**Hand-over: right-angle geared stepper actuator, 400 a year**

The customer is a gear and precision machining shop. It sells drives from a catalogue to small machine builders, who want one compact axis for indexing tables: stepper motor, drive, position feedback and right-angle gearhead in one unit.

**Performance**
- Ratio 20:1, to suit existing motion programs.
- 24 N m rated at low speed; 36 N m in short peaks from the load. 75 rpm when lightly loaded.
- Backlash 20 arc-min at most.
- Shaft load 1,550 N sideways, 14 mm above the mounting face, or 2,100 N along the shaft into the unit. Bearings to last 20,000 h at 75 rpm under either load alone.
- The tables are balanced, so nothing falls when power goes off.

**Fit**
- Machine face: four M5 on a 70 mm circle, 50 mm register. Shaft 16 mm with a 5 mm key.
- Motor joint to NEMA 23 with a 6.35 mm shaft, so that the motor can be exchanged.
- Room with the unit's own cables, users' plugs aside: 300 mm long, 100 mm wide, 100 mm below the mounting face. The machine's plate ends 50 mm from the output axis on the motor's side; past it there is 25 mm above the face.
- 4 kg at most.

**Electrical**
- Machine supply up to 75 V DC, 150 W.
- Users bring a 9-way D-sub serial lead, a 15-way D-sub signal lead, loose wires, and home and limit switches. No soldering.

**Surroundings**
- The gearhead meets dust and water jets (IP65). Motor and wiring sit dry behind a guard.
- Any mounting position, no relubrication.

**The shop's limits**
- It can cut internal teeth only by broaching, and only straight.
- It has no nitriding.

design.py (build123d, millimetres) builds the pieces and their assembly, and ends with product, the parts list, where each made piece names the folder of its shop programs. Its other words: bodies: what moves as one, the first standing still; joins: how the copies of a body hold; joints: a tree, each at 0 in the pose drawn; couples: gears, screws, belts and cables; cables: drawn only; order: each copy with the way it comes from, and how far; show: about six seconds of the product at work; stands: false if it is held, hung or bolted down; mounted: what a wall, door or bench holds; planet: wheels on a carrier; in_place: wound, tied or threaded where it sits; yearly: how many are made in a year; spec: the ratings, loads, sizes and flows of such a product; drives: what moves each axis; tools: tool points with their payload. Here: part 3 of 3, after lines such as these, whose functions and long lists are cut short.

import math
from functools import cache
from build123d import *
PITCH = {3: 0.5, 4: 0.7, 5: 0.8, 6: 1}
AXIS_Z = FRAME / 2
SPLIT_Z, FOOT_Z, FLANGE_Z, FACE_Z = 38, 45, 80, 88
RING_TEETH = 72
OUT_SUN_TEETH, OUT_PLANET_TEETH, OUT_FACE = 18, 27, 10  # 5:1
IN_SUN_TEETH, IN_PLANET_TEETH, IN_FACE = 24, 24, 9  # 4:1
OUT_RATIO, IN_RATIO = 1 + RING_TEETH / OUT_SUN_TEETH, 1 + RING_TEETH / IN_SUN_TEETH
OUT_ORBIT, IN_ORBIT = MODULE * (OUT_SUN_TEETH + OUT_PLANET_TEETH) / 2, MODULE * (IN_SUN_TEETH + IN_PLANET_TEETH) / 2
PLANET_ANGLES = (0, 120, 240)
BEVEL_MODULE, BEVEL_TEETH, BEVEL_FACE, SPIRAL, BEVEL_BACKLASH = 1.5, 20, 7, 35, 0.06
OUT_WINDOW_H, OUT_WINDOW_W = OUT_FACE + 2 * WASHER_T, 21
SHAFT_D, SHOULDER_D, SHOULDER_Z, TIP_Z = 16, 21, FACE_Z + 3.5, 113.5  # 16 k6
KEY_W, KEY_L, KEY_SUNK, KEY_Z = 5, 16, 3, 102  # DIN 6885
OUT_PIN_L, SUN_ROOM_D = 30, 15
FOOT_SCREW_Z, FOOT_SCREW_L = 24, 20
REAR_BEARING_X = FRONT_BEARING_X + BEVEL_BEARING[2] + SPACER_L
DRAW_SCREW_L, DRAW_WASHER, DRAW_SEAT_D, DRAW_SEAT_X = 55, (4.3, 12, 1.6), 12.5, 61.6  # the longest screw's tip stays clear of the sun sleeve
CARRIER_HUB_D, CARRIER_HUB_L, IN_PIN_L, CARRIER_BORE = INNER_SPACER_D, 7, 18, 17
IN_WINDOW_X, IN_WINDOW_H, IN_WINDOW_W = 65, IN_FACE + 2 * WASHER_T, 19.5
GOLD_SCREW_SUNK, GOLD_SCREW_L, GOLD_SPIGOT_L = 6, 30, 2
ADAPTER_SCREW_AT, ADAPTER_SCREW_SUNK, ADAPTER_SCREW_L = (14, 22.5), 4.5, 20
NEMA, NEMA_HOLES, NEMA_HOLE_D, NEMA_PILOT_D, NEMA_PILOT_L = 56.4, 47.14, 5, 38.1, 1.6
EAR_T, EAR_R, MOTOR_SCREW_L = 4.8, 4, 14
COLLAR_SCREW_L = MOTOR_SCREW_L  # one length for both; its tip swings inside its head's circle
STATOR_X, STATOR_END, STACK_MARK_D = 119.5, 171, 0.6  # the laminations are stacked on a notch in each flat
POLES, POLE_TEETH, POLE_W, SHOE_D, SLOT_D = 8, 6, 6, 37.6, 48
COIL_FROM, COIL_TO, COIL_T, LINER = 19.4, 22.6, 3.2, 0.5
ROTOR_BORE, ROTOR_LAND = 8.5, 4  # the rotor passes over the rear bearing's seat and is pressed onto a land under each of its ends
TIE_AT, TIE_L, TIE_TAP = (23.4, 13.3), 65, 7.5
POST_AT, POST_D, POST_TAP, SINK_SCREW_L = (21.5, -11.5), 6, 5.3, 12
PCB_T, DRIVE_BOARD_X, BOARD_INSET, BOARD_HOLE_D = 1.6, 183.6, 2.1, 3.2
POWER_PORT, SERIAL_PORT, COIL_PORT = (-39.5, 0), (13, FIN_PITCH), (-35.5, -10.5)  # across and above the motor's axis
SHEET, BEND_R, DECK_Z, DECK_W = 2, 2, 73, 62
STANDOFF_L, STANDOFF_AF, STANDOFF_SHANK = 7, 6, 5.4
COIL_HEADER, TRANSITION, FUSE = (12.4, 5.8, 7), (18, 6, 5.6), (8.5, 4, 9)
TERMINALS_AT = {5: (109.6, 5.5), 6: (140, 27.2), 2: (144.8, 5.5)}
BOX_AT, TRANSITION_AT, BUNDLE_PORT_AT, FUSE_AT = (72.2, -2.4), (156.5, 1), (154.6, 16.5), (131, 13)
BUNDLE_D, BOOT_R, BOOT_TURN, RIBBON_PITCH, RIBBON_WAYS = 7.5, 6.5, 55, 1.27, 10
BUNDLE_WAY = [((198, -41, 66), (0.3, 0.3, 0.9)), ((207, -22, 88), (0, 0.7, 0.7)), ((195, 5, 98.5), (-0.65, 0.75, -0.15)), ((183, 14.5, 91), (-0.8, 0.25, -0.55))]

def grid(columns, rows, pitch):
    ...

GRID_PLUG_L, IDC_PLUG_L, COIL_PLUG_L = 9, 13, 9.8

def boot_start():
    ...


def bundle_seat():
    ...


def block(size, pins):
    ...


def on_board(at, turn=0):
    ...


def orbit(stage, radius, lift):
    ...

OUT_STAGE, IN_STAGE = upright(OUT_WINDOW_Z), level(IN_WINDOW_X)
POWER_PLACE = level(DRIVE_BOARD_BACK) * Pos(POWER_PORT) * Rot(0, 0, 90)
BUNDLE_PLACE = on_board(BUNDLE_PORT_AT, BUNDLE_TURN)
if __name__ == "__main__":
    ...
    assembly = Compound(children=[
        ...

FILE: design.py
        on_board(FUSE_AT) * block(FUSE, grid(2, 1, 5.08)),  # Fuse-1
    ])


# ======== Product

def copies(name, *numbers):
    return [f"{name}-{n}" for n in numbers or (1,)]


def bearing(name, *numbers):
    return copies(f"{name} bearing outer", *numbers) + copies(f"{name} bearing inner", *numbers)


def made(name, material, finish, **more):
    return {name: {"folder": name.lower().replace(" ", "_"), "material": material, "finish": finish, **more}}


def bought(what, *names, **more):
    return {name: {"bought": what, **more} for name in names}


def thread(male, d, start, end, pitch=None, at=(0, 0)):
    return {"male": male, "d": d, "pitch": pitch or PITCH[d], "from": [*at, start], "to": [*at, end]}


def put(names, way, travel, **more):
    return {"put": [names] if isinstance(names, str) else names, "from": list(way), "travel": travel, **more}


def group(name, first, *steps):
    return {"group": name, "steps": [{"put": [first] if isinstance(first, str) else first}, *steps]}


def planet_steps(stage, place, first_washer, axis):
    """Each planet is filled with needles in grease, set between its washers and slid into its window; a pointed drift lines the stack up, then its pin is pressed in."""
    steps, back = [], [-v for v in axis]
    for n, angle in enumerate(PLANET_ANGLES, 1):
        outward = (place * Rot(0, 0, angle)).x_axis.direction
        steps += [group(f"{stage} planet {n}", f"{stage} planet-{n}", put(f"{stage} needles-{n}", axis, 20),
                        put(f"Thrust washer-{first_washer + n - 1}", back, 5), put(f"Thrust washer-{first_washer + n + 2}", axis, 5)),
                  put(f"@{stage} planet {n}", outward, 25), put(f"{stage} pin-{n}", back, 35)]
    return steps


def way_point(place, ahead=(0, 0, 1)):
    return ["frame", list(place.position), list((place * Pos(ahead)).position - place.position)]


def coil_lead(k):
    """From the coils through the rear bell's slot, round the bulge and into the plug."""
    step = k - 1.5
    z, y = AXIS_Z + 1.5 * step, COIL_PORT[0] - 2.5 * step
    return [["frame", [STATOR_END + 2.5, -COIL_TO, z], [0, -1, 0]], ["frame", [STATOR_END + 2.5, -NEMA / 2, z], [0, -1, 0]],
            ["frame", [STATOR_END - 2.5, y - 1, z], [-1, 0, 0]], ["frame", [STATOR_END - 8, y - 0.5, (z + AXIS_Z + COIL_PORT[1]) / 2], [0, 0, -1]],
            ["frame", [STATOR_END - 2.5, y, AXIS_Z + COIL_PORT[1]], [1, 0, 0]], ["frame", [DRIVE_BOARD_X - COIL_PLUG_L, y, AXIS_Z + COIL_PORT[1]], [1, 0, 0]]]


X, BACK, Z, BELOW, Y, FRONT = (1, 0, 0), (-1, 0, 0), (0, 0, 1), (0, 0, -1), (0, 1, 0), (0, -1, 0)
ALUMINIUM, SHAFT_STEEL, GEAR_STEEL, PLAIN_STEEL = "aluminium 6061-T6", "alloy steel 42CrMo4", "case-hardening steel 16MnCr5", "steel C45"
RATIO = OUT_RATIO * IN_RATIO
MOTOR_NM, PHASE_AMPS, MOTOR_RPM = 1.69, 2, 1500  # it holds this torque with that current in both phases
EFFICIENCY, DRAG_NM = 0.9, 0.1  # of the three stages' teeth; seals and bearings, at the motor
RATED_NM, RADIAL_N, AXIAL_N = 24, 1550, 2100
SPIRAL_LEAD = 2 * math.pi * (BEVEL_MODULE * BEVEL_TEETH - BEVEL_FACE * math.sqrt(0.5)) / 2 / math.sqrt(0.5) / math.tan(math.radians(SPIRAL))
GREEN, BLACK = {"material": "PA6", "finish": "#5fb878 plastic"}, {"material": "PBT-GF30 V0", "finish": "black plastic"}
STEEL, CLIP = {"material": "steel", "finish": "steel"}, {"material": "spring steel", "finish": "blackened steel", "flexible": True}
FKM = {"material": "rubber FKM", "finish": "black rubber"}
SERIAL_SOCKET, MACHINE_PLUG = "D-sub 9 socket, right angle, with jack posts and board locks", "D-sub 15 plug, right angle, with jack posts and board locks"
STATOR = f"frameless hybrid stepper motor stator NEMA 23, wound, two phases {PHASE_AMPS} A, {MOTOR_NM} N m"
ROTOR = f"frameless hybrid stepper motor rotor 34 x 47, 50 teeth, three stacks, bore {ROTOR_BORE} H7"
LATCHING, SERVICE = "latching header 2.54, 5 ways, right angle", "box header 2 x 5, pitch 2"
TERMINALS = ("Input", "Signal", "Supply")
ON_BREAKOUT = [["Serial socket body-1", "Serial socket shell-1"], ["Machine plug body-1", "Machine plug shell-1", *copies("Machine plug pin", *range(1, 16))],
               *[[*copies("Latching header pin", *range(5 * n - 4, 5 * n + 1)), f"Latching header-{n}"] for n in (1, 2, 3)], ["Service header-1", "Service header pins-1"],
               *[[*copies(f"{name} terminal pin", *range(1, ways + 1)), f"{name} terminal header-1"] for name, ways in zip(TERMINALS, TERMINALS_AT)],
               ["Ribbon connector-1"], ["Bundle header-1"], ["Fuse-1"]]
FOUR = (1, 2, 3, 4)
LOCKED = (("Oil plug", 1, "Angle housing"), ("Draw screw", 1, "Draw nut"), ("Foot screw", 4, "Output housing"), ("Lock screw", 2, "Output housing"), ("Housing screw", 4, "Angle housing"),
          ("Adapter screw", 4, "Input housing"), ("Collar screw", 1, "Clamp collar"), ("Motor screw", 4, "Motor adapter"), ("Tie screw", 4, "Front bell"))

product = {
    "name": "Right-angle geared stepper actuator",
    "yearly": 400,
    # The gears are case- or induction-hardened, not nitrided, and the planets are sorted by size over pins to keep the backlash
    # The motor's bells and the heat sink are milled, not die-cast, at this number
    "pieces": {
        **made("Angle housing", ALUMINIUM, "#1c1c1f anodised aluminium"), **made("Input housing", ALUMINIUM, "#e9a326 anodised aluminium"),
        **made("Motor adapter", ALUMINIUM, "#1c1c1f anodised aluminium"),
        **made("Output housing", SHAFT_STEEL, "nickel"), **made("Pilot ring", "aluminium 7075-T6", "#1c1c1f anodised aluminium"),
        **made("Output shaft", SHAFT_STEEL, "steel", set=True),
        **made("Output planet", GEAR_STEEL, "steel"), **made("Input planet", GEAR_STEEL, "steel"), **made("Sun shaft", GEAR_STEEL, "steel"),
        **made("Input sun", GEAR_STEEL, "steel"), **made("Input ring", SHAFT_STEEL, "steel"), **made("Input carrier", SHAFT_STEEL, "steel"),
        **made("Bevel shaft", SHAFT_STEEL, "steel"), **made("Sun sleeve", PLAIN_STEEL, "steel"), **made("Inner spacer", PLAIN_STEEL, "steel"),
        **made("Outer spacer", PLAIN_STEEL, "steel"), **made("Clamp collar", PLAIN_STEEL, "blackened steel"), **made("Split bushing", PLAIN_STEEL, "steel"),
        **made("Front bell", ALUMINIUM, "aluminium"), **made("Rear bell", ALUMINIUM, "aluminium"), **made("Motor shaft", "stainless steel 303", "stainless steel"),

        **made("Drive shell", "PC-ABS V0", "black plastic"), **made("Heat sink", ALUMINIUM, "aluminium"), **made("Thermal pad", "silicone", "grey rubber"),
        **made("Drive board", "FR4", "green"), **made("Breakout board", "FR4", "green"), **made("Bracket", "aluminium 5052-H32", "aluminium"),
        **made("Edge trim", "rubber EPDM", "black rubber"), **made("Draw nut", SHAFT_STEEL, "steel"),
        **bought("spiral mitre gear m1.5, 20 teeth, left hand, carburised and lapped, bore 10 H7 ground", "Driving bevel", **STEEL),
        **bought("spiral mitre gear m1.5, 20 teeth, right hand, carburised and lapped, bore 9 H7 ground", "Driven bevel", **STEEL),
        **bought("angular contact ball bearing 71907, 35 x 55 x 10, 25 degrees", "Main bearing outer", "Main bearing inner", **STEEL),
        **bought("angular contact ball bearing 7001, 12 x 28 x 8, 40 degrees, for matching in pairs", "Bevel bearing outer", "Bevel bearing inner", **STEEL),
        **bought("deep groove ball bearing 8 x 22 x 7, shielded and greased, C3", "Foot bearing outer", "Foot bearing inner", **STEEL),
        **bought("deep groove ball bearing 8 x 22 x 7, shielded and greased, C3", "Motor bearing outer", "Motor bearing inner", **STEEL),
        **bought("deep groove ball bearing 10 x 19 x 5", "Neck bearing outer", "Neck bearing inner", **STEEL),
        **bought("deep groove ball bearing 17 x 26 x 5, shielded and greased", "Input bearing outer", "Input bearing inner", **STEEL),
        **bought("needle bearing, full complement, 13 needles 1.5 x 9.8", "Output needles", **STEEL),
        **bought("needle bearing, full complement, 13 needles 1.5 x 8.8", "Input needles", **STEEL),
        **bought(f"hardened dowel pin ISO 8734 5 x {OUT_PIN_L}", "Output pin", **STEEL), **bought(f"hardened dowel pin ISO 8734 5 x {IN_PIN_L}", "Input pin", **STEEL),
        **bought("hardened thrust washer 5 x 10 x 0.5", "Thrust washer", **STEEL),
        **bought("shim ring 8 x 12 x 0.5", "Sun shaft shim", **STEEL), **bought("shim ring 24 x 28 x 0.5", "Bevel shaft shim", **STEEL),
        **bought("shim ring 15 x 19 x 0.5", "End play shim", **STEEL), **bought("shim ring 35 x 40 x 0.5", "Preload shim", **STEEL),
        **bought("parallel key DIN 6885 A 5 x 5 x 16", "Output key", **STEEL), **bought("parallel key DIN 6885 A 3 x 3 x 8", "Bevel key", **STEEL),
        **bought("retaining clip without lugs, for a shaft of 35, 1.5 thick", "Main circlip", **CLIP),
        **bought("retaining clip without lugs, for a bore of 28, 1.2 thick", "Bevel circlip", **CLIP),
        **bought("retaining clip without lugs, for a bore of 26, 1.2 thick", "Input circlip", **CLIP),
        **bought(f"ISO4762 M4x{DRAW_SCREW_L}", "Draw screw"), **bought("hardened washer DIN 7349, 4.3 x 12 x 1.6", "Draw washer", **STEEL),
        **bought("rotary shaft lip seal 25 x 32 x 4 FKM", "Output seal", **FKM), **bought("rotary shaft lip seal 20 x 28 x 4 FKM", "Input seal", **FKM),
        **bought("ORING 55x1.5", "Foot O-ring", **FKM), **bought("ORING 52x1.5", "Pilot O-ring", **FKM), **bought("ORING 50x1.5", "Input O-ring", **FKM),
        **bought("ISO4026 M6x6", "Oil plug"), **bought("ISO2338 3x3", "Flush pin"), **bought("ISO2338 3x6", "Ring pin"),
        **bought("hole plug 6", "Access plug", material="TPE", finish="black plastic"),
        **bought(f"ISO4762 M4x{FOOT_SCREW_L}", "Foot screw"), **bought(f"ISO4762 M4x{GOLD_SCREW_L}", "Housing screw"), **bought(f"ISO4762 M4x{ADAPTER_SCREW_L}", "Adapter screw"),
        **bought(f"ISO4762 M4x{MOTOR_SCREW_L}", "Motor screw"), **bought(f"ISO4762 M4x{COLLAR_SCREW_L}", "Collar screw"), **bought("ISO4762 M3x6", "Lock screw", finish="blackened steel"),
        **bought(f"ISO4762 M3x{TIE_L}", "Tie screw"), **bought(f"ISO4762 M3x{SINK_SCREW_L}", "Sink screw"), **bought("TAPPING 2.9x9.5", "Shell screw"),
        **bought("ISO7045 M3x8", "Board screw"), **bought("ISO7089 M3", "Board washer"),
        **bought(STATOR, "Stator", material="electrical steel M400-50A", finish="#2a2a2a paint", grams=500),
        **bought(STATOR, "Coil", material="copper", finish="copper", grams=11), **bought(STATOR, "Slot insulator", material="PA6", finish="white plastic", grams=1),
        **bought(ROTOR, "Rotor", material="electrical steel M400-50A", finish="steel", grams=245), **bought(ROTOR, "Rotor magnet", material="NdFeB", finish="nickel", grams=6),
        **bought("wave spring washer 16 x 22 for bearing 608, 60 N at a height of 1.6", "Wave washer", material="spring steel", finish="blackened steel", flexible=True),
        **bought("MAGNET 6x2.5", "Encoder magnet"),  # magnetised across its diameter
        **bought("box header 2 x 4, pitch 2, 3 A", "Power header", grams=0.6, **BLACK), **bought("cable plug 2 x 4, pitch 2, 3 A, with elbow boot", "Elbow plug", grams=2, **BLACK),
        **bought("box header 2 x 4, pitch 2, 3 A, right angle", "Bundle header", grams=0.8, **BLACK), **bought("cable plug 2 x 4, pitch 2, 3 A", "Bundle plug", grams=1, **BLACK),
        **bought("box header 2 x 5, pitch 2.54", "Serial header", grams=1.4, **BLACK), **bought("IDC ribbon plug 2 x 5", "Ribbon plug", grams=2, **BLACK),
        **bought("ribbon cable, 10 ways, pitch 1.27", "Ribbon", material="PVC", finish="#9096a3 plastic", flexible=True, grams=3),
        **bought("IDC ribbon transition connector 2 x 5", "Ribbon connector", grams=1, **BLACK),
        **bought("header 4 ways, pitch 2.5, 3 A", "Coil header", material="PA6", finish="white plastic"),
        **bought("cable plug 4 ways, pitch 2.5, 3 A", "Coil plug", material="PA6", finish="white plastic"),
        **bought("rubber bumper 24 x 12, self-adhesive", "Bumper", material="rubber EPDM", finish="black rubber"),
        **bought("press-in hexagon standoff M3 x 7, knurled shank 5.4", "Standoff", material="stainless steel 303", finish="stainless steel", threads=[thread(False, 3, STANDOFF_L, 0.1 - SHEET)]),
        **bought(SERIAL_SOCKET, "Serial socket shell", material="steel", finish="nickel"), **bought(SERIAL_SOCKET, "Serial socket body", **BLACK),
        **bought(MACHINE_PLUG, "Machine plug shell", material="steel", finish="nickel"), **bought(MACHINE_PLUG, "Machine plug body", **BLACK),
        **bought(MACHINE_PLUG, "Machine plug pin", material="brass", finish="gold"),
        **{f"{name} terminal {part}": {"bought": f"pluggable screw terminal {part} 3.81, {ways} ways, 8 A", **GREEN}
           for name, ways in zip(TERMINALS, TERMINALS_AT) for part in ("header", "plug")},
        **{f"{name} terminal pin": {"bought": f"pluggable screw terminal header 3.81, {ways} ways, 8 A", "material": "brass", "finish": "tin"} for name, ways in zip(TERMINALS, TERMINALS_AT)},
        **bought(LATCHING, "Latching header", **BLACK), **bought(LATCHING, "Latching header pin", material="brass", finish="tin"),
        **bought(SERVICE, "Service header", **BLACK), **bought(SERVICE, "Service header pins", material="brass", finish="gold"),
        **bought("radial fuse TE5 2.5 A 125 V", "Fuse", material="PA6", finish="#9a7b2f plastic"),
    },
    "bodies": {
        "frame": ["Angle housing-1"],
        "output": ["Output shaft-1", "Output key-1", "Neck bearing outer-1", "End play shim-1", "Preload shim-1", *copies("Main circlip", 1, 2), *copies("Main bearing inner", 1, 2),
                   *copies("Output pin", 1, 2, 3), *copies("Thrust washer", *range(1, 7))],
        **{f"{stage.lower()} planet {n}": [f"{stage} planet-{n}", f"{stage} needles-{n}"] for stage in ("Output", "Input") for n in (1, 2, 3)},
        "sun shaft": ["Sun shaft-1", "Sun sleeve-1", "Neck bearing inner-1", "Foot bearing inner-1", "Sun shaft shim-1", "Driven bevel-1", "Bevel key-1"],
        "bevel shaft": ["Bevel shaft-1", "Driving bevel-1", "Bevel key-2", "Inner spacer-1", "Draw nut-1", "Draw washer-1", "Draw screw-1", "Input carrier-1",
                        *copies("Bevel bearing inner", 1, 2), *copies("Input pin", 1, 2, 3), *copies("Thrust washer", *range(7, 13))],
        "rotor": ["Motor shaft-1", "Rotor-1", "Encoder magnet-1", "Input sun-1", "Input bearing inner-1", "Split bushing-1", "Clamp collar-1", "Collar screw-1",
                  *copies("Rotor magnet", 1, 2, 3), *copies("Motor bearing inner", 1, 2)],
    },
    "joins": [
        *[[a, b, "press"] for a, b in (
            ("Main bearing inner-1", "Output shaft-1"), ("Main bearing inner-2", "Output shaft-1"), ("Output key-1", "Output shaft-1"), ("Output seal-1", "Pilot ring-1"),
            ("Flush pin-1", "Output housing-1"), ("Neck bearing inner-1", "Sun shaft-1"), ("Foot bearing inner-1", "Sun shaft-1"), ("Driven bevel-1", "Sun shaft-1"),
            ("Draw nut-1", "Driving bevel-1"), ("Bevel key-2", "Bevel shaft-1"), ("Bevel bearing inner-1", "Bevel shaft-1"), ("Bevel bearing inner-2", "Bevel shaft-1"),
            ("Input ring-1", "Input housing-1"), ("Ring pin-1", "Input housing-1"), ("Input seal-1", "Input housing-1"), ("Input bearing inner-1", "Input sun-1"), ("Access plug-1", "Motor adapter-1"),
            ("Rotor-1", "Motor shaft-1"), ("Motor bearing inner-1", "Motor shaft-1"), ("Motor bearing inner-2", "Motor shaft-1"),
            ("Elbow plug-1", "Power header-1"), ("Ribbon plug-1", "Serial header-1"), ("Coil plug-1", "Coil header-1"), ("Bundle plug-1", "Bundle header-1"))],
        *[["Output shaft-1", f"Output pin-{n}", how] for n in (1, 2, 3) for how in ("press", "stake")], *[[f"Input pin-{n}", "Input carrier-1", "press"] for n in (1, 2, 3)],
        *[[standoff, "Bracket-1", "press"] for standoff in copies("Standoff", *FOUR)],
        *[[pin, "Machine plug body-1", "press"] for pin in copies("Machine plug pin", *range(1, 16))],
        *[[f"{name} terminal plug-1", f"{name} terminal header-1", "press"] for name in TERMINALS],
        ["Edge trim-1", "Bracket-1", "clamp"],
        # The collar's one screw closes the hub's jaws, and these the bushing on the motor's shaft
        ["Clamp collar-1", "Input sun-1", "clamp"], ["Input sun-1", "Split bushing-1", "clamp"], ["Split bushing-1", "Motor shaft-1", "clamp"],
        ["Ribbon-1", "Ribbon connector-1", "crimp"], ["Ribbon-1", "Ribbon plug-1", "crimp"],
        *[[copy, f"{into}-1", "glue"] for name, count, into in LOCKED for copy in copies(name, *range(1, count + 1))],
        # Once the mesh has been shimmed dry, medium retaining compound takes up the play of the key and the hexagon
        ["Driving bevel-1", "Bevel shaft-1", "glue"], ["Input carrier-1", "Bevel shaft-1", "glue"],
        ["Encoder magnet-1", "Motor shaft-1", "glue"], ["Bumper-1", "Bracket-1", "glue"], ["Thermal pad-1", "Heat sink-1", "glue"],
        *[[part, "Breakout board-1", "solder"] for parts in ON_BREAKOUT for k, part in enumerate(parts) if not k or "shell-" in part or "header pin-" in part or "terminal pin-" in part],
        *[[f"{name} header-1", "Drive board-1", "solder"] for name in ("Power", "Serial", "Coil")],
    ],
    "joints": [
        {"name": "output", "type": "hinge", "on": "frame", "moves": "output", "at": [0, 0, FACE_Z], "axis": Z},
        {"name": "sun shaft", "type": "hinge", "on": "frame", "moves": "sun shaft", "at": [0, 0, AXIS_Z], "axis": Z},
        {"name": "bevel shaft", "type": "hinge", "on": "frame", "moves": "bevel shaft", "at": [REAR_BEARING_X, 0, AXIS_Z], "axis": X},
        {"name": "rotor", "type": "hinge", "on": "frame", "moves": "rotor", "at": [STATOR_X, 0, AXIS_Z], "axis": X},
        *[{"name": f"{stage} planet {n}", "type": "hinge", "on": carrier, "moves": f"{stage} planet {n}", "at": list(place.position), "axis": axis}
          for stage, carrier, places, axis in (("output", "output", orbit(OUT_STAGE, OUT_ORBIT, OUT_WINDOW_H / 2), Z), ("input", "bevel shaft", orbit(IN_STAGE, IN_ORBIT, IN_WINDOW_H / 2), X))
          for n, place in enumerate(places, 1)],
    ],
    "couples": [
        {"follows": "sun shaft", "drive": "output", "ratio": OUT_RATIO, "between": ["Sun shaft-1", "Output planet-1"], "planet": True},
        *[{"follows": f"output planet {n}", "drive": "output", "ratio": -RING_TEETH / OUT_PLANET_TEETH, "between": [f"Output planet-{n}", "Output housing-1"], "planet": True} for n in (1, 2, 3)],
        {"follows": "bevel shaft", "drive": "sun shaft", "ratio": 1, "between": ["Driving bevel-1", "Driven bevel-1"]},
        {"follows": "rotor", "drive": "bevel shaft", "ratio": IN_RATIO, "between": ["Input sun-1", "Input planet-1"], "planet": True},
        *[{"follows": f"input planet {n}", "drive": "bevel shaft", "ratio": -RING_TEETH / IN_PLANET_TEETH, "between": [f"Input planet-{n}", "Input ring-1"], "planet": True} for n in (1, 2, 3)],
    ],
    # Rated is the gearhead's; peak is the motor's holding torque less drag and the gears' losses. A stepper gives these at low speed only, and a third at top speed
    "drives": [{"joint": "output", "by": ["Stator-1", "Rotor-1"], "rated": RATED_NM, "peak": round((MOTOR_NM - DRAG_NM) * RATIO * EFFICIENCY, 1), "speed": MOTOR_RPM * 6 / RATIO, "brake": False}],
    "tools": [{"on": "Output shaft-1", "at": [0, 0, KEY_Z], "payload_kg": round(RADIAL_N / 9.81)}],
    # Rails: VM, 12 to 75 V and 2 A from the machine's supply, by the two-way terminal, the 2.5 A fuse and the bundle to the drive board;
    #   +10V, 0.1 A, from its LM5164 for the gate drivers; +3V3, 0.06 A, from its regulator for the controller, the encoder and the transceiver.
    # Motor: two MOSFET bridges of 100 V, chopping to 2.8 A peak, which is the winding's 2 A rms, by the four coil leads. There is no brake and no fan.
    # Braking: the controller reads VM, eases the ramp from 78 V and shorts both coils at 82 V, so that nothing more flows back; the suppressor takes only spikes.
    #   A load that drives the axis for long needs a shunt regulator at the machine's supply.
    # Encoder: the AS5047D on the drive board faces the magnet on the shaft's end; it needs no cable.
    # Home and limit switches (the machine's) plug into the latching headers and reach inputs 1 to 3 by the bundle, as do input 4 and the analogue input.
    # RS-422 goes from the 9-way D-sub by the ribbon to the transceiver, with an SM712 suppressor on each pair at the drive's header.
    # The machine's stop button cuts the supply, and with it VM, on its mains side.
    "cables": [
        {"d": BUNDLE_D, "finish": "black rubber", "through": [way_point(POWER_PLACE * boot_start() * Pos(BOOT_R, 0, BOOT_R), X), *[["frame", at, ahead] for at, ahead in BUNDLE_WAY],
                                                              way_point(BUNDLE_PLACE * bundle_seat() * Pos(0, 0, GRID_PLUG_L), BELOW)]},
        *[{"d": 1.2, "finish": f"{colour} plastic", "through": coil_lead(k)} for k, colour in enumerate(("red", "blue", "green", "black"))],
    ],
    "order": [
        {"put": ["Angle housing-1"]},
        group("sun shaft", "Sun shaft-1", put(bearing("Neck"), BELOW, 55), put("Sun sleeve-1", BELOW, 50), put("Bevel key-1", X, 8), put("Driven bevel-1", BELOW, 25),
              put("Sun shaft shim-1", BELOW, 12), put(bearing("Foot"), BELOW, 12)),
        put("@sun shaft", Z, 65),
        group("driving bevel", "Driving bevel-1", put("Draw nut-1", BACK, 6)),
        put("@driving bevel", Z, 50, lead=SPIRAL_LEAD, at=[0, 0, 0]),
        put("Bevel shaft shim-1", X, 35),
        group("bevel shaft", "Bevel shaft-1", put("Bevel key-2", Y, 8), put(bearing("Bevel", 1), X, 35), put("Inner spacer-1", X, 25), put("Outer spacer-1", X, 25),
              put(bearing("Bevel", 2), X, 25)),
        put("@bevel shaft", X, 60), put("Bevel shaft shim-2", X, 15), put("Bevel circlip-1", X, 15),  # a gripper holds the gear from above, through the open bore
        group("input carrier", "Input carrier-1", *planet_steps("Input", IN_STAGE, 7, X)),
        put("@input carrier", X, 15), put("Draw washer-1", X, 22), put("Draw screw-1", X, 75),  # drawn to 3.5 N m; the mesh is then checked from above
        put("End play shim-1", Z, 25),  # it lies on the neck bearing, in grease
        group("output carrier", "Output shaft-1", *planet_steps("Output", OUT_STAGE, 1, Z), put(bearing("Main", 2), Z, 45), put("Preload shim-1", Z, 40), put("Main circlip-2", Z, 40),
              put("Output key-1", X, 8)),
        group("pilot ring", "Pilot ring-1", put("Output seal-1", BELOW, 12), put("Pilot O-ring-1", BELOW, 6)),
        group("output stage", "Output housing-1", put("Flush pin-1", FRONT, 8), put("@output carrier", Z, 45), put(bearing("Main", 1), BELOW, 25), put("Main circlip-1", BELOW, 15),
              put("@pilot ring", Z, 40), put(copies("Lock screw", 1, 2), Z, 15)),
        put("Foot O-ring-1", Z, 40), put("@output stage", Z, 40), put(copies("Foot screw", *FOUR), BELOW, 50),
        # The input housing is warmed to 120 C, so that the ring gear drops in and is turned until its slot takes the pin; the greased bearing goes in once it has cooled
        group("input stage", "Input housing-1", put("Ring pin-1", BELOW, 12), put("Input ring-1", BACK, 15), put(bearing("Input"), BACK, 28), put("Input circlip-1", BACK, 22),
              put("Input O-ring-1", BACK, 8), put("Input seal-1", X, 10), put("Input sun-1", X, 35)),
        put("@input stage", X, 25), put(copies("Housing screw", *FOUR), X, 40),
        # One filling serves every position: 40 ml of synthetic gear oil, and 16 ml of a grease of the same oil in all that may stand above it, which is the main, neck and
        # bevel bearings, both planetary stages and the seals' lips. The foot and input bearings come greased. Oil and grease are no pieces
        put("Oil plug-1", Z, 10),
        put("Split bushing-1", X, 18), group("collar", "Clamp collar-1", put("Collar screw-1", Y, 25)), put("@collar", X, 15),
        put("Motor adapter-1", X, 20), put(copies("Adapter screw", *FOUR), X, 28),
        group("rotor", "Motor shaft-1", put(["Rotor-1", *copies("Rotor magnet", 1, 2, 3)], X, 65), put(bearing("Motor", 1), BACK, 35), put(bearing("Motor", 2), X, 15),
              put("Encoder magnet-1", X, 6)),
        group("drive board", "Drive board-1", put(["Power header-1", "Serial header-1"], X, 6), put("Coil header-1", BACK, 6), put("Coil plug-1", BACK, 10)),
        group("heat sink", "Heat sink-1", put("Thermal pad-1", BACK, 5)),
        group("motor", "Front bell-1", put("Wave washer-1", X, 15), put(["Stator-1", *copies("Coil", *range(1, POLES + 1)), *copies("Slot insulator", 1, 2)], X, 10),
              put("@rotor", X, 90), put("Rear bell-1", X, 15), put(copies("Tie screw", *FOUR), X, 72), put("Drive shell-1", X, 30), put("@drive board", X, 20),
              put("@heat sink", X, 15), put(copies("Sink screw", *FOUR), X, 32), put(copies("Shell screw", 1, 2), X, 30)),
        put("@motor", X, 25), put(copies("Motor screw", 3, 4), X, 18),  # the collar's screw is then drawn to 4.5 N m through the adapter's side
        group("bracket", "Bracket-1", put(copies("Standoff", *FOUR), Z, 6), put("Edge trim-1", BELOW, 8), put("Bumper-1", BELOW, 5)),
        put("@bracket", Z, 25), put(copies("Motor screw", 1, 2), X, 18), put("Access plug-1", Y, 8),
        group("breakout board", "Breakout board-1", *[put(parts, Z, 8) for parts in ON_BREAKOUT], *[put(f"{name} terminal plug-1", Z, 10) for name in TERMINALS]),
        put("@breakout board", Z, 10), put(copies("Board washer", *FOUR), Z, 5), put(copies("Board screw", *FOUR), Z, 12),
        put("Elbow plug-1", X, 25), put("Ribbon plug-1", X, 25), put("Bundle plug-1", X, 10),
        {"put": ["Ribbon-1"], "in_place": "threaded"},  # it comes with both its connectors crimped on, and is only folded into place
    ],
    "show": [{"move": {"output": 90}, "seconds": 1}, {"move": {"output": 180}, "seconds": 1}, {"move": {"output": 360}, "seconds": 1.5}, {"move": {"output": 0}, "seconds": 2.5}],
    "stands": False, "mounted": ["Output housing-1"],  # in use its flange is bolted to the machine; on a bench it lies on its flat underside
    "spec": {"grams": 3300, "size": [None, None, TIP_Z], "volts": 75, "watts": 150,
             "mates": [["Output housing-1", "PCD 70"], ["Motor adapter-1", "NEMA 23"]],
             "loads": [{"on": "Output shaft-1", "newtons": RADIAL_N, "way": Y, "at": [0, 0, KEY_Z]}, {"on": "Output shaft-1", "newtons": AXIAL_N, "way": BELOW, "at": [0, 0, TIP_Z]},
                       {"joint": "output", "newton_metres": 36}]},
}
